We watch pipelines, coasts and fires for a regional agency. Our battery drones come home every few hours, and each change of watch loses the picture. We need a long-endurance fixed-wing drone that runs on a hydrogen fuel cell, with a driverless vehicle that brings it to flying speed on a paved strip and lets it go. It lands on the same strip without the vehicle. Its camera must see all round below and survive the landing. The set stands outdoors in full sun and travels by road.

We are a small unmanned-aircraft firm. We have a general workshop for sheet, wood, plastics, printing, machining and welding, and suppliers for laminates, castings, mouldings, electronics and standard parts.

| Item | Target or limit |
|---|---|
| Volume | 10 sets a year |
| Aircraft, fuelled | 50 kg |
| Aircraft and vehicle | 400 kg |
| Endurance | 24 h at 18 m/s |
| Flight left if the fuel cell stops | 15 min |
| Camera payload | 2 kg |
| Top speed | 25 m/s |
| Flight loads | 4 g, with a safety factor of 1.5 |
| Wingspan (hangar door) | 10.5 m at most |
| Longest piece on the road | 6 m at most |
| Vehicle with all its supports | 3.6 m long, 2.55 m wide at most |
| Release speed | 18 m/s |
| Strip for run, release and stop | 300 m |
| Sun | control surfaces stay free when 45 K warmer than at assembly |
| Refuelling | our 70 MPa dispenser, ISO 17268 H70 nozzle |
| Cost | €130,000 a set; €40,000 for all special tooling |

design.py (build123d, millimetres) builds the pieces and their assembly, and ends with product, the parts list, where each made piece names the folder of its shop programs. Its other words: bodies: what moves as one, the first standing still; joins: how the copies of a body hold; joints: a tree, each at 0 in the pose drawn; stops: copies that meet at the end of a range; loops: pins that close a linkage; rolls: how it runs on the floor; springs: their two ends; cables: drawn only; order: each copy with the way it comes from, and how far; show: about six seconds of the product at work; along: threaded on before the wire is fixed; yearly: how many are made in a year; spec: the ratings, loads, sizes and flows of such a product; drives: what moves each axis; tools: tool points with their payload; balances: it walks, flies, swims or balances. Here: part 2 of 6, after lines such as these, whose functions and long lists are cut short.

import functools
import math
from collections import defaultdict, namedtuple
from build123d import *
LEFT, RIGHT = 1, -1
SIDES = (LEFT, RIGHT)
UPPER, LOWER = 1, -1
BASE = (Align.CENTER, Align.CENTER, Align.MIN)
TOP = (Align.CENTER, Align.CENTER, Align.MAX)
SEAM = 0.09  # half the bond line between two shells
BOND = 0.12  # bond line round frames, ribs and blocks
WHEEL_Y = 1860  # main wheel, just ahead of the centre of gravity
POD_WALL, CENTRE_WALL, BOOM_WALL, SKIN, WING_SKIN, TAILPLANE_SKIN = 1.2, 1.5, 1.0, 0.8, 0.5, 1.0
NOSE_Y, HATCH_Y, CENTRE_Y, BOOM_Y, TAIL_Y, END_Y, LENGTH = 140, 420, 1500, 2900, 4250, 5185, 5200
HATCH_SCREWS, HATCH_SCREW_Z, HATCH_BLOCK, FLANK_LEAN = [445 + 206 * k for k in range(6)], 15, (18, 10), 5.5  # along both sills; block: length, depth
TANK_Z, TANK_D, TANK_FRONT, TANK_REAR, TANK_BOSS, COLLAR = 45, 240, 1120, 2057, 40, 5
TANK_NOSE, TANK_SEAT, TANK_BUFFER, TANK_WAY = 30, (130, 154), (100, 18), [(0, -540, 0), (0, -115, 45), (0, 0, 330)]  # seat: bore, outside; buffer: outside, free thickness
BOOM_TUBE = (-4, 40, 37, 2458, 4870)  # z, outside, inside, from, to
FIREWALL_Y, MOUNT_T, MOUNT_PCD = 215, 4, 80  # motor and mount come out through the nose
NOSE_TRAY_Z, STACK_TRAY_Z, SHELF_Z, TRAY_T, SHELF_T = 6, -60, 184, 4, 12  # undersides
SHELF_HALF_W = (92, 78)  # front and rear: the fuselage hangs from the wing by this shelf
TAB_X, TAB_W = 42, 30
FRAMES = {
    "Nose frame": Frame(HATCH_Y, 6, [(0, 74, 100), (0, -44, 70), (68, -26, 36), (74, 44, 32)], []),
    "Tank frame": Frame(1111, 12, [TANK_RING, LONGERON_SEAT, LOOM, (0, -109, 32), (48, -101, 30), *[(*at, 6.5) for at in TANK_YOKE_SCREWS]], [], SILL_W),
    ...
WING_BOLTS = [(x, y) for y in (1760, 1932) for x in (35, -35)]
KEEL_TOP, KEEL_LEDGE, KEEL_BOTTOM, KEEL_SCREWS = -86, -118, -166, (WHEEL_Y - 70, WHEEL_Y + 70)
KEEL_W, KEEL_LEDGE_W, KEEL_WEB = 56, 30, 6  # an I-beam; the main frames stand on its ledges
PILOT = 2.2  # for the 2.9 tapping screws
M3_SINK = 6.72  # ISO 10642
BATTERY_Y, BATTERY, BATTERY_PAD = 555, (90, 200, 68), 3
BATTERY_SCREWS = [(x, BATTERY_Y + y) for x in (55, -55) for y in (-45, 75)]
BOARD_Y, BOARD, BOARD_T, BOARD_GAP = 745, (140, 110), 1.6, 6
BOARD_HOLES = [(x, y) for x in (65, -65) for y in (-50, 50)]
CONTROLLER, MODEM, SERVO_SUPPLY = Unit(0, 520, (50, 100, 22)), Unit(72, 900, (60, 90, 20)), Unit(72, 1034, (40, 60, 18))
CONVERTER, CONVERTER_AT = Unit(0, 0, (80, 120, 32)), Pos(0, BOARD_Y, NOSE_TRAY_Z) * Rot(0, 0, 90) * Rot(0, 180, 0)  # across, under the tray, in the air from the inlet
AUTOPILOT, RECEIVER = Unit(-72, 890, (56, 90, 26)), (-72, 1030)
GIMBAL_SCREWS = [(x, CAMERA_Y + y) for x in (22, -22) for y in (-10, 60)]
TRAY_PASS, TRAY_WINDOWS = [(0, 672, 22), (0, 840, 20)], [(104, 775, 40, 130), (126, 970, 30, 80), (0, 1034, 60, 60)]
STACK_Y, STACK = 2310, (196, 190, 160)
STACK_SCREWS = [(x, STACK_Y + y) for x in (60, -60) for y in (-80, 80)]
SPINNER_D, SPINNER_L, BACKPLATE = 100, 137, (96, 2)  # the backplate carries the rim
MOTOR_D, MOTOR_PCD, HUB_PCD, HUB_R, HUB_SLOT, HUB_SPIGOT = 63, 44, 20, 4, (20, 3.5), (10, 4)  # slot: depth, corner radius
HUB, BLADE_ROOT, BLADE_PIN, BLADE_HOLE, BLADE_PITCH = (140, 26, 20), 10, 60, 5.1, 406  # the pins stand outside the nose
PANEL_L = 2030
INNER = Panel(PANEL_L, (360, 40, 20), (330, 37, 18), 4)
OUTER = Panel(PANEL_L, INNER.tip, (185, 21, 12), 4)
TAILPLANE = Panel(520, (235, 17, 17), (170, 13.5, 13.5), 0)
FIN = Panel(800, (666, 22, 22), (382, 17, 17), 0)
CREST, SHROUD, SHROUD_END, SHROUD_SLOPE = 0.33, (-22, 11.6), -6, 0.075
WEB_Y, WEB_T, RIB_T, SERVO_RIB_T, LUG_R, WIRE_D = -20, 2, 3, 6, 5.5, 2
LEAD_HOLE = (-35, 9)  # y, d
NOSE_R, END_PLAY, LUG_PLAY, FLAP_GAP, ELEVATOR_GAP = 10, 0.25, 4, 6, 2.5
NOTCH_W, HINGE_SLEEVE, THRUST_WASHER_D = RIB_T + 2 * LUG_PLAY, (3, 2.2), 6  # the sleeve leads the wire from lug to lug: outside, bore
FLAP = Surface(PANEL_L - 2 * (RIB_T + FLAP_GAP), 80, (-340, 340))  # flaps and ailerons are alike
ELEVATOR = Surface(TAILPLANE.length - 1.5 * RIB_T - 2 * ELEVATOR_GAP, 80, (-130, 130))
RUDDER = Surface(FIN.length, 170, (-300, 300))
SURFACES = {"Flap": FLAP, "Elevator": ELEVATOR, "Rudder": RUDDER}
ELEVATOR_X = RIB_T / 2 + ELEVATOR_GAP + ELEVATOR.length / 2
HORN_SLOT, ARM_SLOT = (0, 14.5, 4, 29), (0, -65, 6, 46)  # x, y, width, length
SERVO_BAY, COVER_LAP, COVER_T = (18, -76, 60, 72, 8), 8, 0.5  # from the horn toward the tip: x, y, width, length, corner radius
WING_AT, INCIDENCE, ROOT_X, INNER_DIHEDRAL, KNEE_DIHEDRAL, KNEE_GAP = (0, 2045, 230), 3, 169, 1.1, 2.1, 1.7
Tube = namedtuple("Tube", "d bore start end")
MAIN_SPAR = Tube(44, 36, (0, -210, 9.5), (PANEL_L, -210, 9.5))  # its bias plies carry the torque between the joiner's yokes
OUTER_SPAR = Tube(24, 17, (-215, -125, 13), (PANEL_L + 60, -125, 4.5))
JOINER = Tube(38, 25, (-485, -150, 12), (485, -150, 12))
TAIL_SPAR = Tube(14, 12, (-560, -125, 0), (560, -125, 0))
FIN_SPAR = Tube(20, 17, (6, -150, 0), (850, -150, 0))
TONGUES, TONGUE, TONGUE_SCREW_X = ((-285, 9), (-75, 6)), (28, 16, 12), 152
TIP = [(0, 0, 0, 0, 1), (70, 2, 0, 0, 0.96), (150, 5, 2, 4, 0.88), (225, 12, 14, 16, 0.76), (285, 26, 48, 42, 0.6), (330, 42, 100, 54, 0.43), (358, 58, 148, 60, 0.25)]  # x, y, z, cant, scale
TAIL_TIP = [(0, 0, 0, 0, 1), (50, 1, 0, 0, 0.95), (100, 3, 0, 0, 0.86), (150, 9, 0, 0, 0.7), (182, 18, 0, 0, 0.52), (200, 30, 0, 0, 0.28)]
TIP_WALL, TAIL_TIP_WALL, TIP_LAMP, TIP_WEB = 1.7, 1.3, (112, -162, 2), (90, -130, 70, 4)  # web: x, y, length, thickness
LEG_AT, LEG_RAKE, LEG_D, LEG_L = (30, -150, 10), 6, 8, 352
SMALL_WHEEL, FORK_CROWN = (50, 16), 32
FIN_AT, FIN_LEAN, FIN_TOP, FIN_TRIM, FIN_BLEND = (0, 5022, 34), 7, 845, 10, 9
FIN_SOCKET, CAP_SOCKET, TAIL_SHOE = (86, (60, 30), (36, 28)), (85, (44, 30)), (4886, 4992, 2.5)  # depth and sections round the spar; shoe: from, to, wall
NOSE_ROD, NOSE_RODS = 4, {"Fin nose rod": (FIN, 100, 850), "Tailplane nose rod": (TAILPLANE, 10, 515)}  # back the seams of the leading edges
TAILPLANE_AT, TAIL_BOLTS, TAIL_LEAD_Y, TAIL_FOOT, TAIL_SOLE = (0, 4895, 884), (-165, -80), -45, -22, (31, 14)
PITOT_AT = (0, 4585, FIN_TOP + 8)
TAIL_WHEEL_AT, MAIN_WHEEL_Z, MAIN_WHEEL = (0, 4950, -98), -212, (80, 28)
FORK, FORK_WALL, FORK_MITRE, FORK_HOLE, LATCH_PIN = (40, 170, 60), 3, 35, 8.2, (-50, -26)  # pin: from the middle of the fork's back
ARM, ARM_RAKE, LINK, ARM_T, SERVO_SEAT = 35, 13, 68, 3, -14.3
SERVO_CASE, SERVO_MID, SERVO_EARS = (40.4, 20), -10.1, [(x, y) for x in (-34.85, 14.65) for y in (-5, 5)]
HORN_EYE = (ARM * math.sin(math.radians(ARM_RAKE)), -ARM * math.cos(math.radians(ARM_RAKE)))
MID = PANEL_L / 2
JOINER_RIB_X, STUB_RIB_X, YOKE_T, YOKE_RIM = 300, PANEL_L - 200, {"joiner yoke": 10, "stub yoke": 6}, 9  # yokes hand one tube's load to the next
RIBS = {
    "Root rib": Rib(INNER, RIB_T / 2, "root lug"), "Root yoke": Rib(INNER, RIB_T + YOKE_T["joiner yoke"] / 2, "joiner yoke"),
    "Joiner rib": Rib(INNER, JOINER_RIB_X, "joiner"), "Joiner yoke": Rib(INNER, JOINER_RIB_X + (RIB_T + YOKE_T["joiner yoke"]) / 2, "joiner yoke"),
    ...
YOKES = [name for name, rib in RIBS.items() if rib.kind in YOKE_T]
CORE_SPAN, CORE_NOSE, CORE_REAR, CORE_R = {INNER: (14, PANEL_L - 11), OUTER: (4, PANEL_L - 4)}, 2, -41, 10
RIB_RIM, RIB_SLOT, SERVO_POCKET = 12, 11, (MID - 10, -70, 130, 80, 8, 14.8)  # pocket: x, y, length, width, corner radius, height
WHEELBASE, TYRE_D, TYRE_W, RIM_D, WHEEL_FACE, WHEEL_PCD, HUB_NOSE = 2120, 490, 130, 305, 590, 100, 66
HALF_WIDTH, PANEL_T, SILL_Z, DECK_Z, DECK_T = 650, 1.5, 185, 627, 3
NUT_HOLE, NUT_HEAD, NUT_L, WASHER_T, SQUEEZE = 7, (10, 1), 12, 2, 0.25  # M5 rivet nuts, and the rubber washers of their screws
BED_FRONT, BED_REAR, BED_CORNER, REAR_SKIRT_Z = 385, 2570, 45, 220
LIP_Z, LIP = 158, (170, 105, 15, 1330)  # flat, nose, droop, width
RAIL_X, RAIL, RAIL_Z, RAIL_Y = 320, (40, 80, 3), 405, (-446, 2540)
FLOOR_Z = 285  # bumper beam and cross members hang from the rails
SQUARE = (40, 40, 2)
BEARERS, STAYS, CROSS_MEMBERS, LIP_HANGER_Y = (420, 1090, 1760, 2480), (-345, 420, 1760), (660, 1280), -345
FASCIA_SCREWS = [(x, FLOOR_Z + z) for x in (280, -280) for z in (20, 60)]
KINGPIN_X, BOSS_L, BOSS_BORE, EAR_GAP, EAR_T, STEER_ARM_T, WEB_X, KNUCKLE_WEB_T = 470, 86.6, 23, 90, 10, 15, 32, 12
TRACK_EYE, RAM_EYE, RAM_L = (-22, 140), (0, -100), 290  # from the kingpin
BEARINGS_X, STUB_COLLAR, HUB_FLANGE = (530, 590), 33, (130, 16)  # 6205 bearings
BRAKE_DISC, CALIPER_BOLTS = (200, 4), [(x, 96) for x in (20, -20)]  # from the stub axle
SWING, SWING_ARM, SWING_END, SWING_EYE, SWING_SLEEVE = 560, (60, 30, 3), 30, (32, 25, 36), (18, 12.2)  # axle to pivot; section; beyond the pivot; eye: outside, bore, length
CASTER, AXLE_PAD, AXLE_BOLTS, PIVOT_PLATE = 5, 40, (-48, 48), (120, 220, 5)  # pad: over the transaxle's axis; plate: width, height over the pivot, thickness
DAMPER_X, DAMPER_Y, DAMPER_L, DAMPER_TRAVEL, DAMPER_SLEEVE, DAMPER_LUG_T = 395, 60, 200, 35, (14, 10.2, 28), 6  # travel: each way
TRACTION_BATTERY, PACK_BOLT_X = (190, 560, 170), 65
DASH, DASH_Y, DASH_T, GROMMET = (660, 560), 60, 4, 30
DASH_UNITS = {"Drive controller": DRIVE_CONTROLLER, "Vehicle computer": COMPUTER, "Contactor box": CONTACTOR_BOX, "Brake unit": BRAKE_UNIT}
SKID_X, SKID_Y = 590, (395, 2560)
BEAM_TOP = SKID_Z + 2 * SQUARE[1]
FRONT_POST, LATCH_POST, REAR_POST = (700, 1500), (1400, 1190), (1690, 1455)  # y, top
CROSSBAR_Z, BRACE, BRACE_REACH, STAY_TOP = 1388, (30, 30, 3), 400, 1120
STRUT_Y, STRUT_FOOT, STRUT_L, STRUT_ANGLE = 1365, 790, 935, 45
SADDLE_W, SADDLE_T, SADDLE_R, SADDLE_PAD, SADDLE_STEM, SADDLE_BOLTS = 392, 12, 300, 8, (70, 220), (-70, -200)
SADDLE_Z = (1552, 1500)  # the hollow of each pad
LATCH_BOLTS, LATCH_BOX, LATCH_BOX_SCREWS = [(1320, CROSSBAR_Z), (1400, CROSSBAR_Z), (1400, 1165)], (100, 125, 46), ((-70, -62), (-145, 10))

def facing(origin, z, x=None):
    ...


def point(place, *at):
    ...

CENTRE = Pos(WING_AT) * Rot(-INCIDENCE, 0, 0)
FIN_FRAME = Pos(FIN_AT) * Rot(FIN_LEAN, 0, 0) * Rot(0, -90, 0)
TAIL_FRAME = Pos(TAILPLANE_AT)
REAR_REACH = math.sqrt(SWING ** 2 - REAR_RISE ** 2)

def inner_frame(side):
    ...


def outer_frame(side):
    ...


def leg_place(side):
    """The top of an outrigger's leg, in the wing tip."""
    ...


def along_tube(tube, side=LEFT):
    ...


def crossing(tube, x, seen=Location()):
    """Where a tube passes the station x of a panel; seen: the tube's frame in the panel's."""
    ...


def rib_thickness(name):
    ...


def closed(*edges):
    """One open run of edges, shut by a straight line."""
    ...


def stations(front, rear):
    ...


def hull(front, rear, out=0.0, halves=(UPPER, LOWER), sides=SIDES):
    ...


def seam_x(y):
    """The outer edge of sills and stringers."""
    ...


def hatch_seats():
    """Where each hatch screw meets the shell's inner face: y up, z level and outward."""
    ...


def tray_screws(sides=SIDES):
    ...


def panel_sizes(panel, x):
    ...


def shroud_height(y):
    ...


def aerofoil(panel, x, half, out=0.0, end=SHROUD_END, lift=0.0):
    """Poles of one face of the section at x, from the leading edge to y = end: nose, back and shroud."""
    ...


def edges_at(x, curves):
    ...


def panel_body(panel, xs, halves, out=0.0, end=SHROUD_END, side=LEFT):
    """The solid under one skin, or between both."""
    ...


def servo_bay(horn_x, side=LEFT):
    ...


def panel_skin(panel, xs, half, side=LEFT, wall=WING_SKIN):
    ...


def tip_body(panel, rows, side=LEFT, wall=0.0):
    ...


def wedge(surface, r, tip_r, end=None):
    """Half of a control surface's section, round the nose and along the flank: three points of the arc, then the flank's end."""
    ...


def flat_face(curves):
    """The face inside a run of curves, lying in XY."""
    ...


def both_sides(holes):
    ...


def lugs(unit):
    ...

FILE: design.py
def make_motor_mount():
    with BuildPart() as mount:
        with BuildSketch() as cross:
            Circle(MOTOR_D / 2 - 2)
            for turn in (45, -45):
                SlotCenterToCenter(MOUNT_PCD, 13, rotation=turn)
            fillet([corner for corner in cross.vertices() if Vector(corner).length < MOTOR_D / 2], 4)
            Circle(7, mode=Mode.SUBTRACT)
            for pcd in (MOTOR_PCD, MOUNT_PCD):
                with PolarLocations(pcd / 2, 4, 45):
                    Circle(2.25, mode=Mode.SUBTRACT)
        extrude(amount=MOUNT_T)
    return mount.part


def tray(front, rear, widths, t, holes, windows=()):
    """A tray between two frames, with two tabs through each."""
    a, b = FRAMES[front], FRAMES[rear]
    near, far = a.y + a.t / 2, b.y - b.t / 2
    with BuildPart() as plate:
        with BuildSketch():
            Polygon((widths[0], near), (widths[1], far), (-widths[1], far), (-widths[0], near), align=None)
            for frame in (a, b):
                with Locations(*[(side * TAB_X, frame.y) for side in SIDES]):
                    Rectangle(TAB_W, frame.t)
            for x, y, d in holes:
                with Locations((x, y)):
                    Circle(d / 2, mode=Mode.SUBTRACT)
            for x, y, wide, long in windows:
                with Locations((x, y)):
                    RectangleRounded(wide, long, 12, mode=Mode.SUBTRACT)
        extrude(amount=t)
    return plate.part


def board_screws():
    return [(x, BOARD_Y + y) for x, y in BOARD_HOLES]


def converter_lugs():
    return [tuple(point(CONVERTER_AT, *at, 0))[:2] for at in lugs(CONVERTER)]


def make_nose_tray():
    """Screwed to both sills, it closes the belly to a torsion box."""
    flush = [*lugs(CONTROLLER), *converter_lugs()]
    screws = [*BATTERY_SCREWS, *board_screws(), *flush, *lugs(MODEM), *lugs(SERVO_SUPPLY), *GIMBAL_SCREWS]
    edge = [(seam_x(y) - 3, y) for y in stations(HATCH_Y + 4, TANK_FRONT - TANK_NOSE - 6)]
    with BuildPart() as plate:
        with BuildSketch():
            Polygon(*edge, *[(-x, y) for x, y in reversed(edge)], align=None)
            with Locations(*[tuple(seat.position)[:2] for seat in hatch_seats()]):
                RectangleRounded(2 * HATCH_BLOCK[1] + 6, HATCH_BLOCK[0] + 6, 3, mode=Mode.SUBTRACT)
            for x, y, d in [*[(*at, 3.4) for at in screws], *[(*at, 5.5) for at in tray_screws()], *TRAY_PASS]:
                with Locations((x, y)):
                    Circle(d / 2, mode=Mode.SUBTRACT)
            for x, y, wide, long in both_sides(TRAY_WINDOWS):
                with Locations((x, y)):
                    RectangleRounded(wide, long, 12, mode=Mode.SUBTRACT)
        extrude(amount=TRAY_T, dir=(0, 0, 1))
        with Locations(*[(*at, TRAY_T) for at in flush]):  # flush under battery and board
            CounterSinkHole(1.7, M3_SINK / 2, counter_sink_angle=90)
    return plate.part


def make_stack_tray():
    return tray("Rear main frame", "Stack frame", (78, 78), TRAY_T, [(*at, 4.5) for at in STACK_SCREWS], [(0, 2130, 100, 90), (0, STACK_Y + 10, 90, 180)])


def make_wing_shelf():
    return tray("Front main frame", "Rear main frame", SHELF_HALF_W, SHELF_T, [(*at, 6.5) for at in WING_BOLTS], [(0, 1846, 40, 110), (0, 2000, 40, 60)])


def make_tank_collar():
    with BuildPart() as collar:
        Cylinder(TANK_D / 2 + COLLAR, 10, align=BASE)
        Hole(TANK_D / 2)
    return collar.part


def make_keel_block():
    front, rear = FRAMES["Front main frame"], FRAMES["Rear main frame"]
    long, middle = rear.y - front.y - front.t - BOND, (front.y + rear.y) / 2
    with BuildPart() as block:
        with Locations((0, middle, KEEL_TOP)):
            Box(KEEL_W, long, 80, align=TOP)
        with Locations(*[(side * (KEEL_W + KEEL_WEB) / 2, middle, KEEL_TOP - KEEL_WEB) for side in SIDES]):
            Box(KEEL_W, long - 2 * KEEL_WEB, 49, align=TOP, mode=Mode.SUBTRACT)
        with Locations((0, middle, KEEL_LEDGE)):
            Box(KEEL_LEDGE_W, rear.y - front.y + front.t, 50, align=TOP)
            Box(KEEL_LEDGE_W + 2, long - 2 * KEEL_WEB, 23, align=TOP, mode=Mode.SUBTRACT)
            Box(KEEL_WEB, long, 40, align=TOP)
        with Locations(*[(0, y, KEEL_TOP) for y in KEEL_SCREWS]):
            Cylinder(12, 80, align=TOP)
        add(hull(front.y - 20, rear.y + 20, -BOND + SEAM, (LOWER,)), mode=Mode.INTERSECT)
        with Locations(*[(0, y, KEEL_LEDGE) for y in KEEL_SCREWS]):
            Cylinder(5, 40, align=BASE, mode=Mode.SUBTRACT)
            CounterBoreHole(2.7, 3, 8)
    return block.part


def make_battery_pad():
    with BuildPart() as pad:
        with BuildSketch():
            RectangleRounded(BATTERY[0] - 4, BATTERY[1] - 4, 5)
        extrude(amount=BATTERY_PAD)
    return pad.part


def make_battery_clamp():
    wide, long, high = BATTERY[0], BATTERY[1], BATTERY[2] + BATTERY_PAD
    with BuildPart() as clamp:
        with BuildSketch():
            Rectangle(wide + 4.4, long + 4.4)
        extrude(amount=high + 2)
        with Locations(*[(x, y - BATTERY_Y, 0) for x, y in BATTERY_SCREWS]):
            Box(18, 16, 3, align=BASE)
            Hole(1.6)
        Box(wide + 0.4, long + 0.4, high, align=BASE, mode=Mode.SUBTRACT)
        with Locations((0, 0, 12)):
            Box(wide - 24, long + 10, high - 22, align=BASE, mode=Mode.SUBTRACT)
            with GridLocations(1, long / 2 - 6, 1, 2):
                Box(wide + 10, long / 2 - 22, high - 22, align=BASE, mode=Mode.SUBTRACT)
                Box(wide - 24, long / 2 - 22, high, align=BASE, mode=Mode.SUBTRACT)
    return clamp.part


def make_power_board():
    with BuildPart() as board:
        with BuildSketch():
            Rectangle(*BOARD)
            with Locations(*BOARD_HOLES):
                Circle(1.6, mode=Mode.SUBTRACT)
        extrude(amount=BOARD_T)
    return board.part


def make_damper_pad():
    with BuildPart() as pad:
        with BuildSketch():
            RectangleRounded(*AUTOPILOT.size[:2], 5)
        extrude(amount=5)
    return pad.part


# ======== Propeller
def make_propeller_hub():
    long, wide, high = HUB
    with BuildPart() as hub:
        with BuildSketch():
            RectangleRounded(long, wide, HUB_R)
            with Locations(*[(side * long / 2, 0) for side in SIDES]):
                RectangleRounded(2 * HUB_SLOT[0], BLADE_ROOT + 0.1, HUB_SLOT[1], mode=Mode.SUBTRACT)
        extrude(amount=high)
        with PolarLocations(HUB_PCD / 2, 4, 45):
            Hole(2.25)
        Hole(2)  # M4
        Cylinder(HUB_SPIGOT[0] / 2, HUB_SPIGOT[1], align=BASE, mode=Mode.SUBTRACT)  # centres on the motor's shaft
        with Locations(*[facing((side * BLADE_PIN, 0, high / 2), (0, 1, 0)) for side in SIDES]):
            Hole(BLADE_HOLE / 2)
    return hub.part


def ogive(r, long):
    return Edge.make_bezier((r, 0), (0.84 * r, 0.3 * long), (0.42 * r, 0.82 * long), (5, long))


def make_backplate():
    with BuildPart() as plate:
        with BuildSketch():
            Circle(BACKPLATE[0] / 2)
            Circle(HUB_SPIGOT[0] / 2 + 0.05, mode=Mode.SUBTRACT)
            with PolarLocations(HUB_PCD / 2, 4, 45):
                Circle(2.25, mode=Mode.SUBTRACT)
            with PolarLocations(30, 4, 45):
                Circle(8, mode=Mode.SUBTRACT)
        extrude(amount=BACKPLATE[1])
    return plate.part


def make_spinner():
    """A rebate in its rim centres it on the backplate, and one screw draws it down."""
    r, (d, t) = SPINNER_D / 2, BACKPLATE
    seat = t + HUB[2]
    with BuildPart() as spinner:
        with BuildSketch(Plane.XZ):
            with BuildLine():
                add(ogive(r, SPINNER_L))
                Polyline((5, SPINNER_L), (3.8, SPINNER_L), (3.8, seat + 6), (2.25, seat + 6), (2.25, seat), (5.6, seat), (5.6, SPINNER_L - 8))
                Bezier((5.6, SPINNER_L - 8), (0.42 * r, 0.77 * SPINNER_L), (0.84 * r - 1.8, 0.3 * SPINNER_L), (r - 4.6, 12))
                Polyline((r - 4.6, 12), (r - 4.6, t), (d / 2 + 0.05, t), (d / 2 + 0.05, 0), (r, 0))
            make_face()
        revolve(axis=Axis.Z)
        with Locations(*[(side * r, 0, 0) for side in SIDES]):  # the hub's way out
            Box(r, HUB[1] + 1, 2 * seat + 1, mode=Mode.SUBTRACT)
    return spinner.part


# ======== Wing, tailplane and fin
def make_wing_skin(panel, half, side):
    with BuildPart() as skin:
        add(panel_skin(panel, (0, panel.length), half, side))
        if half == LOWER:
            with BuildSketch():
                with Locations(servo_bay(MID, side)):
                    RectangleRounded(*SERVO_BAY[2:])
            extrude(amount=-40, mode=Mode.SUBTRACT)
    return skin.part


def tailplane_holes(half):
    """y, width and length."""
    return [(y, 10, 10) for y in TAIL_BOLTS] if half == UPPER else [*[(y, TAIL_SOLE[0] + 1, TAIL_SOLE[1] + 1) for y in TAIL_BOLTS], (TAIL_LEAD_Y, 8, 8)]


def make_tailplane_skin(half):
    with BuildPart() as skin:
        add(panel_skin(TAILPLANE, (-TAILPLANE.length, 0, TAILPLANE.length), half, wall=TAILPLANE_SKIN))
        with BuildSketch():
            for y, wide, long in tailplane_holes(half):
                with Locations((0, y)):
                    SlotOverall(wide, long) if wide > long else Circle(wide / 2)
            if half == LOWER:
                with Locations(*[servo_bay(ELEVATOR_X, side) for side in SIDES]):
                    RectangleRounded(*SERVO_BAY[2:])
        extrude(amount=half * 40, mode=Mode.SUBTRACT)
    return skin.part


def make_servo_cover():
    x, y, wide, long, r = SERVO_BAY
    with BuildPart() as cover:
        with BuildSketch():
            RectangleRounded(wide + 2 * COVER_LAP, long + 2 * COVER_LAP, r + COVER_LAP / 2)
            with Locations((-x, ARM_SLOT[1] - y)):
                SlotOverall(ARM_SLOT[3], ARM_SLOT[2], rotation=90, mode=Mode.SUBTRACT)
        extrude(amount=COVER_T)
    return cover.part


def rib_face(panel, x):
    return flat_face([poles for half in (UPPER, LOWER) for poles in aerofoil(panel, x, half, -BOND, WEB_Y, SEAM)])


def tube_seats(name):
    """Centre and diameter of each hole that a tube takes in this rib."""
    panel, x, kind = RIBS[name]
    own = {INNER: MAIN_SPAR, OUTER: OUTER_SPAR, TAILPLANE: TAIL_SPAR, FIN: FIN_SPAR}[panel]
    seats = [(crossing(own, x), own.d + 0.2)]
    if "root" in kind or "joiner" in kind:
        seats.append((crossing(JOINER, x, inner_frame(LEFT).inverse() * CENTRE), JOINER.d + 0.35))
    if "stub" in kind:
        seats.append((crossing(OUTER_SPAR, x, inner_frame(LEFT).inverse() * outer_frame(LEFT)), OUTER_SPAR.d + 0.35))
    return seats


def in_core(name):
    panel, x, _ = RIBS[name]
    return panel in CORE_SPAN and CORE_SPAN[panel][0] < x < CORE_SPAN[panel][1]


def rib_front(name):
    """A rib inside the core ends just ahead of the spar, so that the core's nose runs through."""
    (y, _), d = tube_seats(name)[0]
    return y - d / 2 - RIB_RIM


def core_slots(panel):
    """Each rib's slot, which it shares with its yoke: x, y, width, length."""
    slots = []
    for name, rib in RIBS.items():
        if rib.panel is panel and in_core(name) and name not in YOKES:
            yoke, front, rear = YOKE_T.get(f"{rib.kind} yoke", 0), rib_front(name) - RIB_SLOT / 2, CORE_REAR + RIB_SLOT
            slots.append((rib.x + yoke / 2, (front + rear) / 2, max(RIB_SLOT, rib_thickness(name) + yoke + 1), rear - front))
    return slots


def core_grooves(panel, half, side):
    """The tubes' beds: both ends of the axis, and the radius. The panel's own spar is bonded in its bed; joiner and outer spar slide in."""
    def groove(tube, start, end, play, seen=Location()):
        return *[Vector(side * x, *crossing(tube, x, seen)) - Vector(0, 0, half * SEAM) for x in (start, end)], tube.d / 2 + play
    before, beyond, inner = -2 * CORE_R, PANEL_L + 2 * CORE_R, inner_frame(LEFT).inverse()
    if panel is OUTER:
        return [groove(OUTER_SPAR, before, beyond, BOND)]
    return [groove(MAIN_SPAR, before, beyond, BOND), groove(JOINER, before, JOINER.end[0] - ROOT_X + CORE_R, 0.5, inner * CENTRE),
            groove(OUTER_SPAR, PANEL_L + OUTER_SPAR.start[0] - CORE_R, beyond, 0.5, inner * outer_frame(LEFT))]


def core_nose(panel, side):
    return [(side * x, CORE_NOSE - panel_sizes(panel, x)[0]) for x in CORE_SPAN[panel]]


def make_wing_core(panel, half, side):
    nose, (x, y, long, wide, r, high) = core_nose(panel, side), SERVO_POCKET
    with BuildPart() as core:
        with BuildSketch():
            Polygon(*[*nose, (nose[1][0], CORE_REAR), (nose[0][0], CORE_REAR)][::side], align=None)
            for at, middle, width, length in core_slots(panel):
                with Locations((side * at, middle)):
                    RectangleRounded(width, length, RIB_SLOT / 2 - 0.1, mode=Mode.SUBTRACT)
        extrude(amount=half * 50)
        add(panel_body(panel, (0, panel.length), (half,), -BOND, side=side), mode=Mode.INTERSECT)
        with BuildSketch():
            with Locations((side * x, y)):
                RectangleRounded(long, wide, r)
        extrude(amount=high if half == UPPER else -50, mode=Mode.SUBTRACT)
        for start, end, radius in core_grooves(panel, half, side):
            with BuildPart(mode=Mode.SUBTRACT) as groove:
                with BuildSketch(Plane(start, x_dir=(0, 0, -half), z_dir=(side, 0, 0))):
                    with Locations((20, 0)):
                        SlotCenterToCenter(40, 2 * radius)
                extrude(amount=(end - start).length, dir=(end - start).normalized())
                fillet([edge for face in groove.faces().filter_by(Plane.YZ) for edge in face.edges()], CORE_R)
    return core.part


def make_rib(name):
    panel, x, kind = RIBS[name]
    t, z = rib_thickness(name), panel.hinge_z
    ahead, high, deep = panel_sizes(panel, x)
    seats = tube_seats(name)
    with BuildPart() as rib:
        with BuildSketch():
            add(rib_face(panel, x + t / 2))
            if "lug" in kind:
                with Locations(((WEB_Y - 8) / 2, z)):
                    SlotCenterToCenter(8 - WEB_Y, 2 * LUG_R)
                with Locations((0, z)):
                    Circle(WIRE_D / 2 + 0.05, mode=Mode.SUBTRACT)
            for at, d in [*seats, ((LEAD_HOLE[0], z), LEAD_HOLE[1])]:
                with Locations(at):
                    Circle(d / 2, mode=Mode.SUBTRACT)
            if any(panel is its and start <= x + t < end + t for its, start, end in NOSE_RODS.values()):
                with Locations((-ahead, 0)):
                    Rectangle(3.5 * NOSE_ROD, 40, mode=Mode.SUBTRACT)
            if "servo" in kind:
                with Locations((SERVO_MID - LINK, z)):
                    Rectangle(SERVO_CASE[0] + 0.5, SERVO_CASE[1] + 0.5, mode=Mode.SUBTRACT)
                with Locations(*[(y - LINK, z + up) for y, up in SERVO_EARS]):
                    Circle(PILOT / 2, mode=Mode.SUBTRACT)
            if "root" in kind:
                with Locations(*TONGUES):
                    Rectangle(TONGUE[1] + 0.2, TONGUE[2] + 0.3, mode=Mode.SUBTRACT)
            elif in_core(name):
                with Locations((rib_front(name), 0)):
                    Rectangle(ahead, 200, align=(Align.MAX, Align.CENTER), mode=Mode.SUBTRACT)
            else:  # lightening ahead of the spar
                front, rear = -0.86 * ahead, seats[0][0][0] - seats[0][1] / 2 - 14
                if rear - front > 35:
                    with Locations(((front + rear) / 2, 0.4 * (high - deep))):
                        SlotOverall(rear - front, 0.42 * (high + deep), mode=Mode.SUBTRACT)
        extrude(amount=t, dir=(0, 0, 1))
    return rib.part


def make_yoke(name):
    panel, x, _ = RIBS[name]
    t, seats = rib_thickness(name), tube_seats(name)
    front, rear = (at[0] + end * (d / 2 + YOKE_RIM) for (at, d), end in zip(seats, (-1, 1)))
    with BuildPart() as yoke:
        with BuildSketch():
            add(rib_face(panel, x + t / 2))
            with Locations(((front + rear) / 2, 0)):
                Rectangle(rear - front, 200, mode=Mode.INTERSECT)
            for at, d in seats:
                with Locations(at):
                    Circle(d / 2, mode=Mode.SUBTRACT)
        extrude(amount=t, dir=(0, 0, 1))
    return yoke.part


def make_rear_web(long, slots):
    with BuildPart() as web:
        with BuildSketch():
            Rectangle(long, 2 * (shroud_height(WEB_Y + WEB_T) + SEAM - BOND))
            with Locations(*[(x, 0) for x in slots]):
                Rectangle(RIB_T + 0.2, 2 * LUG_R + 0.2, mode=Mode.SUBTRACT)
        extrude(amount=WEB_T)
    return web.part


def nose_rod(name):
    panel, start, end = NOSE_RODS[name]
    setback = (NOSE_ROD / 2 + 0.05) * math.hypot(1, (panel.root[0] - panel.tip[0]) / panel.length)
    return Tube(NOSE_ROD, 0, *[(x, setback - panel_sizes(panel, x)[0], 0) for x in (start, end)])


WEBS = {"Wing web": (PANEL_L - 2 * RIB_T - 0.2, FLAP.notches), "Tailplane web": (2 * (TAILPLANE.length - RIB_T) - 0.2, (0, *[side * (ELEVATOR_X + x) for side in SIDES for x in ELEVATOR.notches])),
        "Fin web": (FIN.length - 10, RUDDER.notches)}
WIRES = {"Wing hinge wire": PANEL_L, "Elevator hinge wire": 2 * TAILPLANE.length, "Rudder hinge wire": FIN.length}


def surface_room(surface, long):
    nose = wedge(surface, NOSE_R - SKIN, 0)
    return Solid.extrude(Plane.YZ.offset(-long / 2) * Face(closed(Edge.make_three_point_arc(*nose[:3]), Edge.make_line(*nose[2:]))), (long, 0, 0))


def make_surface_skin(surface):
    """Either face of a flap, aileron, elevator or rudder."""
    outer, inner = wedge(surface, NOSE_R, SKIN), wedge(surface, NOSE_R - SKIN, 0)
    with BuildPart() as skin:
        with BuildSketch(Plane.YZ):
            with BuildLine():
                for curve in (outer, inner):
                    ThreePointArc(*curve[:3])
                    Line(*curve[2:])
                RadiusArc(outer[3], (surface.chord, 0), SKIN)
                Line((surface.chord, 0), inner[3])
                Line(outer[0], inner[0])
            make_face()
        extrude(amount=surface.length / 2, both=True)
        with BuildSketch():
            for x, y, wide, long in surface_cuts(surface):
                with Locations((x, y)):
                    SlotOverall(long, wide, rotation=90)
        extrude(amount=2 * NOSE_R, mode=Mode.SUBTRACT)
    return skin.part


def surface_cuts(surface):
    return [HORN_SLOT, *[(x, -5, NOTCH_W, 32) for x in surface.notches]]


def surface_ribs(surface):
    end = surface.length / 2 - RIB_T / 2
    return [-end, *[x + way * (RIB_T + LUG_PLAY) for x in surface.notches for way in (-1, 1)], end]


def sleeve_lengths(surface):
    ribs = surface_ribs(surface)
    return {"middle": ribs[3] - ribs[2] + RIB_T, "end": ribs[1] - ribs[0] + RIB_T}


HINGE_SLEEVES = {f"{kind} {where} sleeve": long for kind, surface in SURFACES.items() for where, long in sleeve_lengths(surface).items()}


def make_surface_rib(surface, horn=False):
    half = wedge(surface, NOSE_R - SKIN - BOND + SEAM / 2, 0, 0.75 * surface.chord)
    with BuildPart() as rib:
        with BuildSketch():
            with BuildLine():
                ThreePointArc(half[2], half[0], (half[2][0], -half[2][1]))
                Polyline(half[2], half[3], (half[3][0], -half[3][1]), (half[2][0], -half[2][1]))
            make_face()
            if horn:
                Polygon((5, -4), (HORN_EYE[0] - 4.9, HORN_EYE[1]), (HORN_EYE[0] + 4.3, HORN_EYE[1] - 2.2), (27, -4), align=None)
                with Locations(HORN_EYE):
                    Circle(5)
                    Circle(1.5, mode=Mode.SUBTRACT)  # M3
            Circle(HINGE_SLEEVE[0] / 2 + 0.08, mode=Mode.SUBTRACT)
        extrude(amount=RIB_T)
    return rib.part


def make_wire(long):
    with BuildPart() as wire:
        Cylinder(WIRE_D / 2, long)
        chamfer(wire.edges().filter_by(GeomType.CIRCLE), WIRE_D / 4)
    return wire.part


def make_root_tongue():
    long, wide, high = TONGUE
    with BuildPart() as tongue:
        with Locations((-long / 2 + RIB_T + 0.4, 0, 0)):
            Box(long, wide, high)
        chamfer(tongue.faces().sort_by(Axis.X)[0].edges(), 1)
        with Locations((RIB_T + 1.7, 0, 0)):
            Box(2.6, wide + 10, high + 6)
        with Locations((TONGUE_SCREW_X - ROOT_X, 0, high / 2)):
            CounterBoreHole(2.2, 2.5, 6)
    return tongue.part


def tongue_place(side, y, z):
    return Pos(point(inner_frame(side), 0, y, z)) * Rot(-INCIDENCE, 0, 0) * Rot(0, 0, 90 - side * 90)


def centre_body(out, half_span, end=SHROUD_END):
    ring = closed(*edges_at(-half_span, [poles for half in (UPPER, LOWER) for poles in aerofoil(INNER, 0, half, out, end)]))
    return CENTRE * Solid.extrude(Face(ring), (2 * half_span, 0, 0))


def make_wing_centre():
    """The wing's middle, saddled on the fuselage: it holds the joiner and is bolted down to the shelf."""
    half_span, shelf = ROOT_X - 1, SHELF_Z + SHELF_T
    with BuildPart() as centre:
        add(centre_body(WING_SKIN, half_span))
        add(centre_body(WING_SKIN - 1.5, half_span - 2.5, SHROUD_END - 1.5), mode=Mode.SUBTRACT)
        with Locations(*[tongue_place(side, *at) * Pos(-16, 0, 0) for side in SIDES for at in TONGUES]):
            Box(29, TONGUE[1] + 6, 80)
        with Locations(*[CENTRE * Pos(side * 70, -180, 0) for side in SIDES]):
            Box(2, 380, 100)
        add(centre_body(WING_SKIN, half_span), mode=Mode.INTERSECT)
        with Locations(CENTRE * Pos(0, *JOINER.start[1:]) * Rot(0, 90, 0)):
            Cylinder(JOINER.d / 2 + 2.5, 2 * half_span - 1)
        add(hull(1640, 2180, CENTRE_WALL + 0.5, (UPPER,)), mode=Mode.SUBTRACT)
        with BuildPart():  # the legs that reach down through the wing bay
            with BuildSketch(Plane.XY.offset(shelf)):
                with Locations(*WING_BOLTS):
                    Circle(7.5)
                with Locations(*[(x, (WING_BOLTS[0][1] + WING_BOLTS[2][1]) / 2) for x, _ in WING_BOLTS[:2]]):
                    Rectangle(3, WING_BOLTS[2][1] - WING_BOLTS[0][1])
            extrude(amount=100)
            add(Pos(0, 0, -60) * centre_body(WING_SKIN - 0.7, 60).fuse(*[Pos(0, 0, z) * centre_body(WING_SKIN - 0.7, 60) for z in (20, 40, 60)]), mode=Mode.INTERSECT)
        with Locations(*[(x, y, shelf + 6) for x, y in WING_BOLTS]):
            Cylinder(5, 100, align=BASE, mode=Mode.SUBTRACT)
            Cylinder(2.75, 14, mode=Mode.SUBTRACT)
        with Locations(CENTRE * Pos(0, *JOINER.start[1:]) * Rot(0, 90, 0)):
            Cylinder(JOINER.d / 2 + 0.1, 2 * ROOT_X + 4, mode=Mode.SUBTRACT)
        with Locations(CENTRE * Pos(0, LEAD_HOLE[0], INNER.hinge_z) * Rot(0, 90, 0)):
            for side in SIDES:
                with Locations((0, 0, side * 120)):
                    Cylinder(6, 110, mode=Mode.SUBTRACT)
        with Locations(*[tongue_place(side, *at) for side in SIDES for at in TONGUES]):
            with Locations((-12, 0, 0)):
                Box(28, TONGUE[1] + 0.4, TONGUE[2] + 0.2, mode=Mode.SUBTRACT)
            with Locations((TONGUE_SCREW_X - ROOT_X, 0, TONGUE[2] / 2 + 4)):
                Cylinder(4, 40, align=BASE, mode=Mode.SUBTRACT)
                Cylinder(2.25, 10, mode=Mode.SUBTRACT)
    return centre.part


def make_centre_trailing_edge():
    def body(wall, span):
        nose, tail = SHROUD_END + BOND + wall, FLAP.chord - 15 * wall
        high, thin = shroud_height(SHROUD_END) + WING_SKIN - wall, SKIN + 0.8 * wall
        corners = [(nose, -high), (tail, -thin), (tail, thin), (nose, high)]
        return CENTRE * Solid.extrude(Face(Wire.make_polygon([(-span, y, INNER.hinge_z + z) for y, z in corners])), (2 * span, 0, 0))
    with BuildPart() as edge:
        add(body(0, ROOT_X - 1))
        add(body(1.2, ROOT_X) - hull(1640, 2180, CENTRE_WALL + 1.7, (UPPER,)), mode=Mode.SUBTRACT)
        add(hull(1640, 2180, CENTRE_WALL + 0.5, (UPPER,)), mode=Mode.SUBTRACT)
    return edge.part


def make_wing_tip(side):
    spar = Pos(side * -(PANEL_L + 2 * SEAM), 0, 0) * along_tube(OUTER_SPAR, side) * Pos(0, 0, tube_length(OUTER_SPAR))
    lamp = facing((side * TIP_LAMP[0], *TIP_LAMP[1:]), (0, -1, 0))
    with BuildPart() as tip:
        add(tip_body(OUTER, TIP, side))
        with BuildPart(mode=Mode.SUBTRACT):
            add(tip_body(OUTER, TIP, side, TIP_WALL))
            with Locations((side * (TIP[4][0] + 2) / 2, 0, 0)):
                Box(TIP[4][0] - 2, 600, 400, mode=Mode.INTERSECT)
            with Locations(spar * Pos(0, 0, 3)):
                Cylinder(OUTER_SPAR.d / 2 + 1.6, 70, align=TOP, mode=Mode.SUBTRACT)
            with Locations(leg_place(side)):
                Cylinder(LEG_D / 2 + 3, 60, mode=Mode.SUBTRACT)
            with Locations((side * TIP_LAMP[0], TIP_LAMP[1], 0)):  # the lamp's seat
                Box(22, 2 * (TIP_WEB[1] - TIP_LAMP[1]), 80, mode=Mode.SUBTRACT)
            with Locations((side * LEG_AT[0], (LEG_AT[1] + OUTER_SPAR.end[1]) / 2, 0)):  # ties the leg's socket to the spar's
                Box(LEG_D + 4, OUTER_SPAR.end[1] - LEG_AT[1], 80, mode=Mode.SUBTRACT)
            with Locations((side * TIP_WEB[0], TIP_WEB[1], 0)):  # carries on the spar
                Box(TIP_WEB[2], TIP_WEB[3], 80, mode=Mode.SUBTRACT)
        with Locations(spar * Pos(0, 0, 0.5)):
            Cylinder(OUTER_SPAR.d / 2 + 0.1, 70, align=TOP, mode=Mode.SUBTRACT)
        with Locations(leg_place(side)):
            Cylinder(LEG_D / 2 + 0.08, 40, align=TOP, mode=Mode.SUBTRACT)
        with Locations(lamp):
            Cylinder(6.08, 30, mode=Mode.SUBTRACT)
            Cylinder(9.2, 30, align=BASE, mode=Mode.SUBTRACT)
            Cylinder(3, 40, align=TOP, mode=Mode.SUBTRACT)
        with Locations(*[facing((0, y, OUTER.hinge_z), (1, 0, 0)) for y in (LEAD_HOLE[0], -75)]):
            Cylinder(6, 8, mode=Mode.SUBTRACT)
        with Locations(facing((side * 72, TIP_WEB[1], 3), (0, 1, 0)), facing((0, -168, 2), (1, 0, 0))):  # powder leaves the nose here
            Cylinder(4, 8, mode=Mode.SUBTRACT)
    return tip.part


def make_tailplane_tip():
    spar = facing((TAIL_SPAR.end[0] - TAILPLANE.length + 0.5, *TAIL_SPAR.end[1:]), (1, 0, 0))
    with BuildPart() as tip:
        add(tip_body(TAILPLANE, TAIL_TIP))
        with BuildPart(mode=Mode.SUBTRACT):
            add(tip_body(TAILPLANE, TAIL_TIP, wall=TAIL_TIP_WALL))
            with Locations(((TAIL_TIP[3][0] + 2) / 2, 0, 0)):
                Box(TAIL_TIP[3][0] - 2, 600, 100, mode=Mode.INTERSECT)
            with Locations(spar * Pos(0, 0, 2)):
                Cylinder(TAIL_SPAR.d / 2 + 1.6, 50, align=TOP, mode=Mode.SUBTRACT)
        with Locations(spar):
            Cylinder(TAIL_SPAR.d / 2 + 0.1, 50, align=TOP, mode=Mode.SUBTRACT)
        with Locations(*[facing((0, y, 0), (1, 0, 0)) for y in (-40, -80)]):
            Cylinder(6, 8, mode=Mode.SUBTRACT)
    return tip.part

def make_tailplane_block():
    with BuildPart() as block:
        with BuildSketch(Plane.YZ):
            add(rib_face(TAILPLANE, 8))
        extrude(amount=8, both=True)
        with BuildSketch(Plane.YZ):
            with Locations(((WEB_Y - 8) / 2, 0)):
                SlotCenterToCenter(8 - WEB_Y, 2 * LUG_R)
        extrude(amount=RIB_T / 2, both=True)
        with BuildSketch(Plane.XY.offset(TAIL_FOOT)):
            with Locations(*[(0, y) for y in TAIL_BOLTS]):
                SlotOverall(*TAIL_SOLE)
        extrude(amount=14)
        with Locations(*[(0, y, TAIL_FOOT) for y in TAIL_BOLTS]):
            with Locations((0, 0, 12)):
                Cylinder(4.75, 40, align=BASE, mode=Mode.SUBTRACT)
            Hole(2.75)
        with BuildSketch(Plane.YZ):
            for y, d in ((0, WIRE_D + 0.15), (TAIL_SPAR.start[1], TAIL_SPAR.d + 0.2), (TAIL_LEAD_Y, 12)):
                with Locations((y, 0)):
                    Circle(d / 2)
        extrude(amount=10, both=True, mode=Mode.SUBTRACT)
        with Locations((0, TAIL_LEAD_Y, 0)):
            Cylinder(4, 30, align=TOP, mode=Mode.SUBTRACT)
    return block.part


def fin_spar_place(z):
    """A place along the fin's spar, its x along the chord."""
    return FIN_FRAME * facing(Vector(FIN_SPAR.start) + (z, 0, 0), (1, 0, 0), (0, 1, 0))


def make_fin_cap():
    foot, tail_y, tail_z = FIN_TOP + 2 * SEAM, *TAILPLANE_AT[1:]
    with BuildPart() as cap:
        add(FIN_FRAME * panel_body(FIN, (FIN.length, FIN.length + 130), (UPPER, LOWER), SKIN))
        with BuildSketch(Plane.YZ):
            Polygon((4550, foot), (4930, foot), (4930, foot + 4), (tail_y - 12, tail_z - 16), (tail_y - 12, tail_z - 6), (4665, tail_z - 6), (4600, foot + 22), (4550, foot + 8), align=None)
        extrude(amount=30, both=True, mode=Mode.INTERSECT)
        add(TAIL_FRAME * panel_body(TAILPLANE, (-40, 0, 40), (UPPER, LOWER), TAILPLANE_SKIN + 0.6, 10), mode=Mode.SUBTRACT)
        with BuildSketch(Plane(fin_spar_place(tube_length(FIN_SPAR) - 8))):  # the spar's socket reaches down into the fin
            SlotOverall(*CAP_SOCKET[1])
        extrude(amount=-CAP_SOCKET[0])
        with Locations(*[(0, tail_y + y, tail_z + TAIL_FOOT) for y in TAIL_BOLTS]):
            Box(60, TAIL_SOLE[1] + 0.4, 30, align=BASE, mode=Mode.SUBTRACT)
        with Locations(*[facing((0, tail_y + y, foot), (0, 0, -1)) for y in TAIL_BOLTS]):  # the nuts pull against the cap's whole depth
            CounterBoreHole(2.7, 3.25, 7, 30)
        with Locations((0, tail_y + TAIL_LEAD_Y, tail_z)):
            Hole(4)
        with Locations(FIN_FRAME * along_tube(FIN_SPAR)):
            Cylinder(FIN_SPAR.d / 2 + 0.1, tube_length(FIN_SPAR) + 0.5, align=BASE, mode=Mode.SUBTRACT)
        with Locations(facing(PITOT_AT, (0, -1, 0))):
            Cylinder(2.58, 60, align=BASE, mode=Mode.SUBTRACT)
        with Locations((0, PITOT_AT[1] + 50, foot)):
            Box(14, 100, 12, align=BASE, mode=Mode.SUBTRACT)
    return cap.part


def make_fin_root_block():
    """Joins the fin's spar to the boom tube; its shoe lines the cone over the tail wheel."""
    (z, d, _, _, end), (deep, foot, top), (front, rear, wall) = BOOM_TUBE, FIN_SOCKET, TAIL_SHOE
    boom, wheel = facing((0, end, z), (0, -1, 0)), TAIL_WHEEL_AT[1]
    with BuildPart() as block:
        add(hull(front, rear, SEAM / 2 - BOND))
        with BuildPart(mode=Mode.SUBTRACT):
            add(hull(front + 4, rear + 2, -wall))
            with Locations((0, wheel, 0)):
                Box(100, 3, 100, mode=Mode.SUBTRACT)
        with Locations((0, front + 24, 14)):
            Box(100, 200, 100, align=(Align.CENTER, Align.MIN, Align.MIN), mode=Mode.SUBTRACT)
        with Locations(boom * Pos(0, 0, -19)):
            Cylinder(d / 2 + 3, 119, align=BASE)
        for rise, size in ((-24, foot), (8, foot), (deep, top)):
            with BuildSketch(Plane(fin_spar_place(rise))):
                SlotOverall(*size)
        loft(ruled=True)
        with Locations(boom):
            Cylinder(d / 2 + 0.1, 110, align=BASE, mode=Mode.SUBTRACT)
            Cylinder(d / 2 - 6, 80, mode=Mode.SUBTRACT)
        with Locations(fin_spar_place(0)):
            Cylinder(FIN_SPAR.d / 2 + 0.1, deep + 1, align=BASE, mode=Mode.SUBTRACT)
        for y, z, hole in ((front, -30.5, 6), (wheel, -8, 16)):  # the tail's lead
            with Locations(facing((0, y, z), (0, 1, 0))):
                Cylinder(hole / 2, 12, mode=Mode.SUBTRACT)
    return block.part


# ======== Landing gear
def make_keel_fairing():
    def body(wall):
        return Solid.make_loft([Wire([Edge.make_ellipse(long - 4 * wall, wide - 1.5 * wall, Plane((0, y, z + wall), x_dir=(0, 1, 0), z_dir=(0, 0, 1)))])
                                for y, z, long, wide in ((1835, -138, 188, 56), (WHEEL_Y - 8, KEEL_BOTTOM, 135, 30))], ruled=True)
    with BuildPart() as fairing:
        add(body(0))
        add(body(2), mode=Mode.SUBTRACT)
        with Locations(*[(0, y, KEEL_BOTTOM) for y in KEEL_SCREWS]):
            Cylinder(12, 25, align=BASE)
            Hole(2.75)
        add(hull(1600, 2080, CENTRE_WALL + BOND + SEAM, (LOWER,)), mode=Mode.SUBTRACT)
    return fairing.part


def make_main_fork():
    wide, long, deep = FORK
    cut_back = deep * math.tan(math.radians(FORK_MITRE))
    with BuildPart() as fork:
        with BuildSketch(Plane.YZ):
            Polygon((-long / 2, 0), (cut_back - long / 2, -deep), (long / 2 - cut_back, -deep), (long / 2, 0), align=None)
            with Locations((0, MAIN_WHEEL_Z - KEEL_BOTTOM), LATCH_PIN):
                Circle(FORK_HOLE / 2, mode=Mode.SUBTRACT)
        extrude(amount=wide / 2, both=True)
        with Locations((0, 0, -FORK_WALL)):
            Box(wide - 2 * FORK_WALL, long, deep, align=TOP, mode=Mode.SUBTRACT)
        with Locations(*[(0, y - WHEEL_Y, 0) for y in KEEL_SCREWS]):
            Hole(2.75, FORK_WALL)
    return fork.part


SMALL_FORK_W = SMALL_WHEEL[1] + 6.6


def small_fork():
    with BuildPart() as fork:
        with BuildSketch(Plane.YZ):
            Polygon((-6, 0), (6, 0), (11, FORK_CROWN), (-11, FORK_CROWN), align=None)
            Circle(6)
            Circle(2.1, mode=Mode.SUBTRACT)
        extrude(amount=SMALL_FORK_W / 2, both=True)
        Box(SMALL_WHEEL[1] + 0.6, 40, 2 * (FORK_CROWN - 4), mode=Mode.SUBTRACT)
    return fork.part


def make_outrigger_fork():
    cheeks = small_fork()
    with BuildPart() as fork:
        add(cheeks)
        with Locations((0, 0, FORK_CROWN)):
            Cone(8, 6, 22, align=BASE)
            Cylinder(LEG_D / 2 + 0.08, 22, align=BASE, mode=Mode.SUBTRACT)
    return fork.part


def make_tail_fork():
    cheeks, (_, y, z) = small_fork(), TAIL_WHEEL_AT
    with BuildPart() as fork:
        with Locations((0, y, -22)):
            Box(60, 70, 30, align=TOP)
        add(hull(y - 50, y + 50, SKIN + 4.2), mode=Mode.INTERSECT)
        add(Pos(TAIL_WHEEL_AT) * cheeks)
        for rise, long, wide in ((0, 21, 20), (38, 56, 28)):
            with BuildSketch(Plane.XY.offset(z + FORK_CROWN + rise)):
                with Locations((0, y)):
                    RectangleRounded(wide, long, wide / 2 - 3)
        loft()
        add(hull(y - 60, y + 60, SKIN + BOND + SEAM / 2), mode=Mode.SUBTRACT)
    return fork.part


# ======== Launch vehicle: chassis and cradle sections, each along its own z
def corner_radius(section):
    return 1.5 * section[2]


def box_tube(section, long, holes=(), mitres=(0, 0), sharp=False):
    """Hollow section from z = 0 to long. holes: axis, across, z, d, and the side that takes a crush sleeve (0: one wall only, None: both walls); mitres: degrees, rising with x."""
    wide, high, wall = section
    r = 0 if sharp else corner_radius(section)
    with BuildPart() as tube:
        with BuildSketch(Plane.XY.offset(-wide)):
            if r:
                RectangleRounded(wide, high, r)
                RectangleRounded(wide - 2 * wall, high - 2 * wall, r - wall, mode=Mode.SUBTRACT)
            else:
                Rectangle(wide, high)
                Rectangle(wide - 2 * wall, high - 2 * wall, mode=Mode.SUBTRACT)
        extrude(amount=long + 2 * wide)
        for z, angle, keep in ((0, mitres[0], Keep.TOP), (long, mitres[1], Keep.BOTTOM)):
            split(bisect_by=Plane((0, 0, z), z_dir=(-math.tan(math.radians(angle)), 0, 1)), keep=keep)
        for place, d, depth in tube_holes(section, holes):
            with Locations(place):
                Cylinder(d / 2, depth, align=TOP, mode=Mode.SUBTRACT)
    return tube.part


def mouth(section, axis, across, z, side):
    return facing((side * section[0] / 2, across, z), (side, 0, 0)) if axis == "x" else facing((across, side * section[1] / 2, z), (0, side, 0))


def tube_holes(section, holes):
    """Mouth (z outward), diameter and depth of each hole."""
    return [(mouth(section, axis, across, z, side), size, section[2] + 1)
            for axis, across, z, d, sleeve in holes for side, size in ([(sleeve, SLEEVES[d] + 0.5), (-sleeve, d)] if sleeve else [(1, d)] if sleeve == 0 else [(1, d), (-1, d)])]


RAIL_TOP = RAIL_Z + RAIL[1]
INSIDE = HALF_WIDTH - PANEL_T
PANEL_REAR = BED_REAR - BED_CORNER - PANEL_T - 30
BETWEEN_RAILS = 2 * RAIL_X - RAIL[0]
SLEEVES = {9: 12, 11: 16}  # bolt hole: outside of the sleeve that keeps the bolt from crushing the section
EYE_HOLE = ("y", 0, SWING_END, SWING_EYE[0] + 0.1, None)
BRACE_L = BRACE_REACH * math.sqrt(2)
STAY_REACH = REAR_POST[0] - LATCH_POST[0] - SQUARE[0]
Section = namedtuple("Section", "section long holes mitres", defaults=((), (0, 0)))
CHASSIS = {
    "Chassis rail": Section(RAIL, RAIL_Y[1] - RAIL_Y[0]),
    "Bumper beam": Section(RAIL, 2 * RAIL_X + RAIL[0], [("x", z - FLOOR_Z - RAIL[1] / 2, RAIL_X + RAIL[0] / 2 + x, NUT_HOLE, 0) for x, z in FASCIA_SCREWS]),
    "Axle beam": Section(RAIL, 2 * KINGPIN_X - SQUARE[0]),
    "Front arm": Section(SWING_ARM, SWING_END + SWING - RAIL[0] / 2 / math.cos(math.radians(CASTER)), [EYE_HOLE], (0, -CASTER)),
    "Rear arm": Section(SWING_ARM, SWING_END + REAR_REACH + AXLE_BOLTS[1] + 18, [EYE_HOLE, *[("x", 0, SWING_END + REAR_REACH + y, 11, 1) for y in AXLE_BOLTS]]),
    "Damper post": Section(SQUARE, DAMPER_X + 30 - RAIL_X - RAIL[0] / 2),
    "Frame hanger": Section(SQUARE, RAIL_Z - FLOOR_Z),
    "Cross member": Section(SQUARE, BETWEEN_RAILS, [("y", 0, BETWEEN_RAILS / 2 + side * PACK_BOLT_X, 9, 1) for side in SIDES]),
    "Deck post": Section(SQUARE, DECK_Z - SQUARE[1] - RAIL_TOP),
    "Deck bearer": Section(SQUARE, 2 * INSIDE, [("y", 0, INSIDE + side * SKID_X, 9, 1) for side in SIDES]),
    "Sill stay": Section(SQUARE, INSIDE - RAIL_X - RAIL[0] / 2),
    "Lip hanger": Section(SQUARE, RAIL_Z - LIP_Z - 3)}
CRADLE = {
    "Cradle skid": Section(SQUARE, SKID_Y[1] - SKID_Y[0], [("y", 0, SKID_Y[1] - y, 9, -1) for y in BEARERS]),
    "Cradle beam": Section(SQUARE, 2 * SKID_X + SQUARE[0]),
    "Front post": Section(SQUARE, FRONT_POST[1] - BEAM_TOP, [("y", 0, SADDLE_Z[0] + z - BEAM_TOP, 9, -1) for z in SADDLE_BOLTS]),
    "Rear post": Section(SQUARE, REAR_POST[1] - BEAM_TOP, [("y", 0, SADDLE_Z[1] + z - BEAM_TOP, 9, 1) for z in SADDLE_BOLTS]),
    "Latch post": Section(SQUARE, LATCH_POST[1] - BEAM_TOP, [("x", 0, LATCH_BOLTS[2][1] - BEAM_TOP, 9, 1)]),
    "Crossbar": Section(SQUARE, REAR_POST[0] - FRONT_POST[0] - SQUARE[0], [("x", 0, REAR_POST[0] - SQUARE[0] / 2 - y, 9, 1) for y, _ in LATCH_BOLTS[:2]]),
    "Brace": Section(BRACE, BRACE_L, (), (45, -45)),
    "Stay": Section(BRACE, STAY_REACH * math.sqrt(2), (), (45, 45)),
    "Wing strut": Section(BRACE, STRUT_L, (), (45, 0))}


def make_section(name):
    return box_tube(*CHASSIS[name]) if name in CHASSIS else box_tube(*CRADLE[name], sharp=True)


# ======== Suspension
def make_pivot_plate():
    wide, high, t = PIVOT_PLATE
    with BuildPart() as plate:
        with BuildSketch():
            Polygon((0, -25), (high, -wide / 2), (high, wide / 2), (0, 25), align=None)
            Circle(25)
            Circle(6.15, mode=Mode.SUBTRACT)
        extrude(amount=t)
    return plate.part


def lug_outline():
    """From a damper's eye along x to the section that carries it."""
    with BuildSketch() as outline:
        Rectangle(DAMPER_Y - SQUARE[0] / 2, 32, align=(Align.MIN, Align.CENTER))
        Circle(16)
        Circle(5.15, mode=Mode.SUBTRACT)
    return outline.sketch


def lug_xs(side):
    """The -x faces of a damper's two lugs."""
    return [side * DAMPER_X + x for x in (-DAMPER_SLEEVE[2] / 2 - DAMPER_LUG_T, DAMPER_SLEEVE[2] / 2)]


def make_damper_lug():
    with BuildPart() as lug:
        extrude(lug_outline(), amount=DAMPER_LUG_T)
    return lug.part


# ======== Front axle
def make_kingpin_boss():
    with BuildPart() as boss:
        Box(SQUARE[0], SQUARE[1], BOSS_L)
        Hole(BOSS_BORE / 2)  # H7 for the bushes
    return boss.part


def make_knuckle_ear():
    with BuildPart() as ear:
        with BuildSketch():
            Circle(24)
            Polygon((0, -24), (WEB_X, -26), (WEB_X, 26), (0, 24), align=None)
            Circle(10.05, mode=Mode.SUBTRACT)
        extrude(amount=EAR_T)
    return ear.part


def make_steering_arm():
    with BuildPart() as arm:
        with BuildSketch():
            with BuildLine():
                Polyline((WEB_X, -26), (WEB_X, 26), (TRACK_EYE[0] + 16, TRACK_EYE[1]), (TRACK_EYE[0] - 16, TRACK_EYE[1]), (-24, 0), (RAM_EYE[0] - 16, RAM_EYE[1]), (RAM_EYE[0] + 16, RAM_EYE[1]), close=True)
            make_face()
            with Locations(TRACK_EYE, RAM_EYE):
                Circle(17)
            for at, thread in (((0, 0), 16), (TRACK_EYE, 12), (RAM_EYE, 10)):
                with Locations(at):
                    Circle(thread / 2, mode=Mode.SUBTRACT)
        extrude(amount=STEER_ARM_T)
    return arm.part


def make_knuckle_web():
    low, high = EAR_GAP / 2 + STEER_ARM_T + 6, CALIPER_BOLTS[0][1] + 14
    with BuildPart() as web:
        with BuildSketch():
            with Locations((0, (high - low) / 2)):
                RectangleRounded(64, high + low, 6)
            Circle(15.1, mode=Mode.SUBTRACT)
            with Locations(*CALIPER_BOLTS):
                Circle(4.25, mode=Mode.SUBTRACT)
        extrude(amount=KNUCKLE_WEB_T)
    return web.part


STUB_X = KINGPIN_X + WEB_X
STUB = [(30, KNUCKLE_WEB_T), (38, BEARINGS_X[0] - STUB_X - 4), (STUB_COLLAR, BEARINGS_X[0] - STUB_X), (25, BEARINGS_X[1] - STUB_X + 14.9)]  # diameter, end of each step
STUB_TAP = (10, 28, 34)  # M10: thread depth, drilled depth
HUB_L = BEARINGS_X[1] - BEARINGS_X[0] + 15
HUB_FACE, HUB_BORE, HUB_SEAT = WHEEL_FACE - BEARINGS_X[0], 46, (51.98, 15)  # N7 seats of the 6205 bearings
DISC_Z = HUB_FACE - HUB_FLANGE[1] - BRAKE_DISC[1]


def make_stub_axle():
    with BuildPart() as stub:
        for (d, end), start in zip(STUB, [0, *[step[1] for step in STUB]]):
            with Locations((0, 0, start)):
                Cylinder(d / 2, end - start, align=BASE)
        chamfer([stub.edges().group_by(Axis.Z)[end][0] for end in (0, -1)], 1)
        with Locations((0, 0, STUB[-1][1])):
            CounterBoreHole(4.25, STUB_TAP[0] / 2, STUB_TAP[1], STUB_TAP[2])
    return stub.part


def make_wheel_hub():
    with BuildPart() as hub:
        Cylinder(HUB_NOSE / 2, HUB_L, align=BASE)
        with Locations((0, 0, HUB_FACE)):
            Cylinder(HUB_FLANGE[0] / 2, HUB_FLANGE[1], align=TOP)
        Hole(HUB_BORE / 2)
        Cylinder(HUB_SEAT[0] / 2, HUB_SEAT[1], align=BASE, mode=Mode.SUBTRACT)
        with Locations((0, 0, HUB_L)):
            Cylinder(HUB_SEAT[0] / 2, HUB_SEAT[1], align=TOP, mode=Mode.SUBTRACT)
        chamfer([edge for end in (0, -1) for edge in hub.edges().filter_by(GeomType.CIRCLE).group_by(Axis.Z)[end]], 1)
        with PolarLocations(WHEEL_PCD / 2, 4, 45):
            Hole(6)  # M12
        with PolarLocations(WHEEL_PCD / 2, 4):
            Hole(4)  # M8, for the brake disc
    return hub.part


TRACK_X = KINGPIN_X + TRACK_EYE[0]
TRACK_ROD_D, TRACK_ROD_L, TRACK_TAP = 20, 2 * (TRACK_X - 36), (12, 30, 38)  # M12: thread depth, drilled depth


def make_track_rod():
    with BuildPart() as rod:
        Cylinder(TRACK_ROD_D / 2, TRACK_ROD_L)
        with Locations(*[facing((0, 0, end * TRACK_ROD_L / 2), (0, 0, end)) for end in (1, -1)]):
            CounterBoreHole(5.1, TRACK_TAP[0] / 2, TRACK_TAP[1], TRACK_TAP[2])
    return rod.part


def make_ram_bracket():
    with BuildPart() as bracket:
        with BuildSketch():
            Polygon((-18, 0), (18, 0), (40, 115), (-40, 115), align=None)
            Circle(18)
            Circle(5, mode=Mode.SUBTRACT)  # M10
        extrude(amount=STEER_ARM_T)
    return bracket.part


# ======== Vehicle body
def make_dash_plate():
    with BuildPart() as plate:
        with BuildSketch():
            RectangleRounded(*DASH, 10)
            with Locations(*[at for unit in DASH_UNITS.values() for at in lugs(unit)]):
                Circle(2.75, mode=Mode.SUBTRACT)
            with Locations((KINGPIN_X - RAM_L, RAM_EYE[1] - DASH_Y)):
                Circle(GROMMET / 2, mode=Mode.SUBTRACT)  # for the ram's lead
        extrude(amount=DASH_T)
    return plate.part
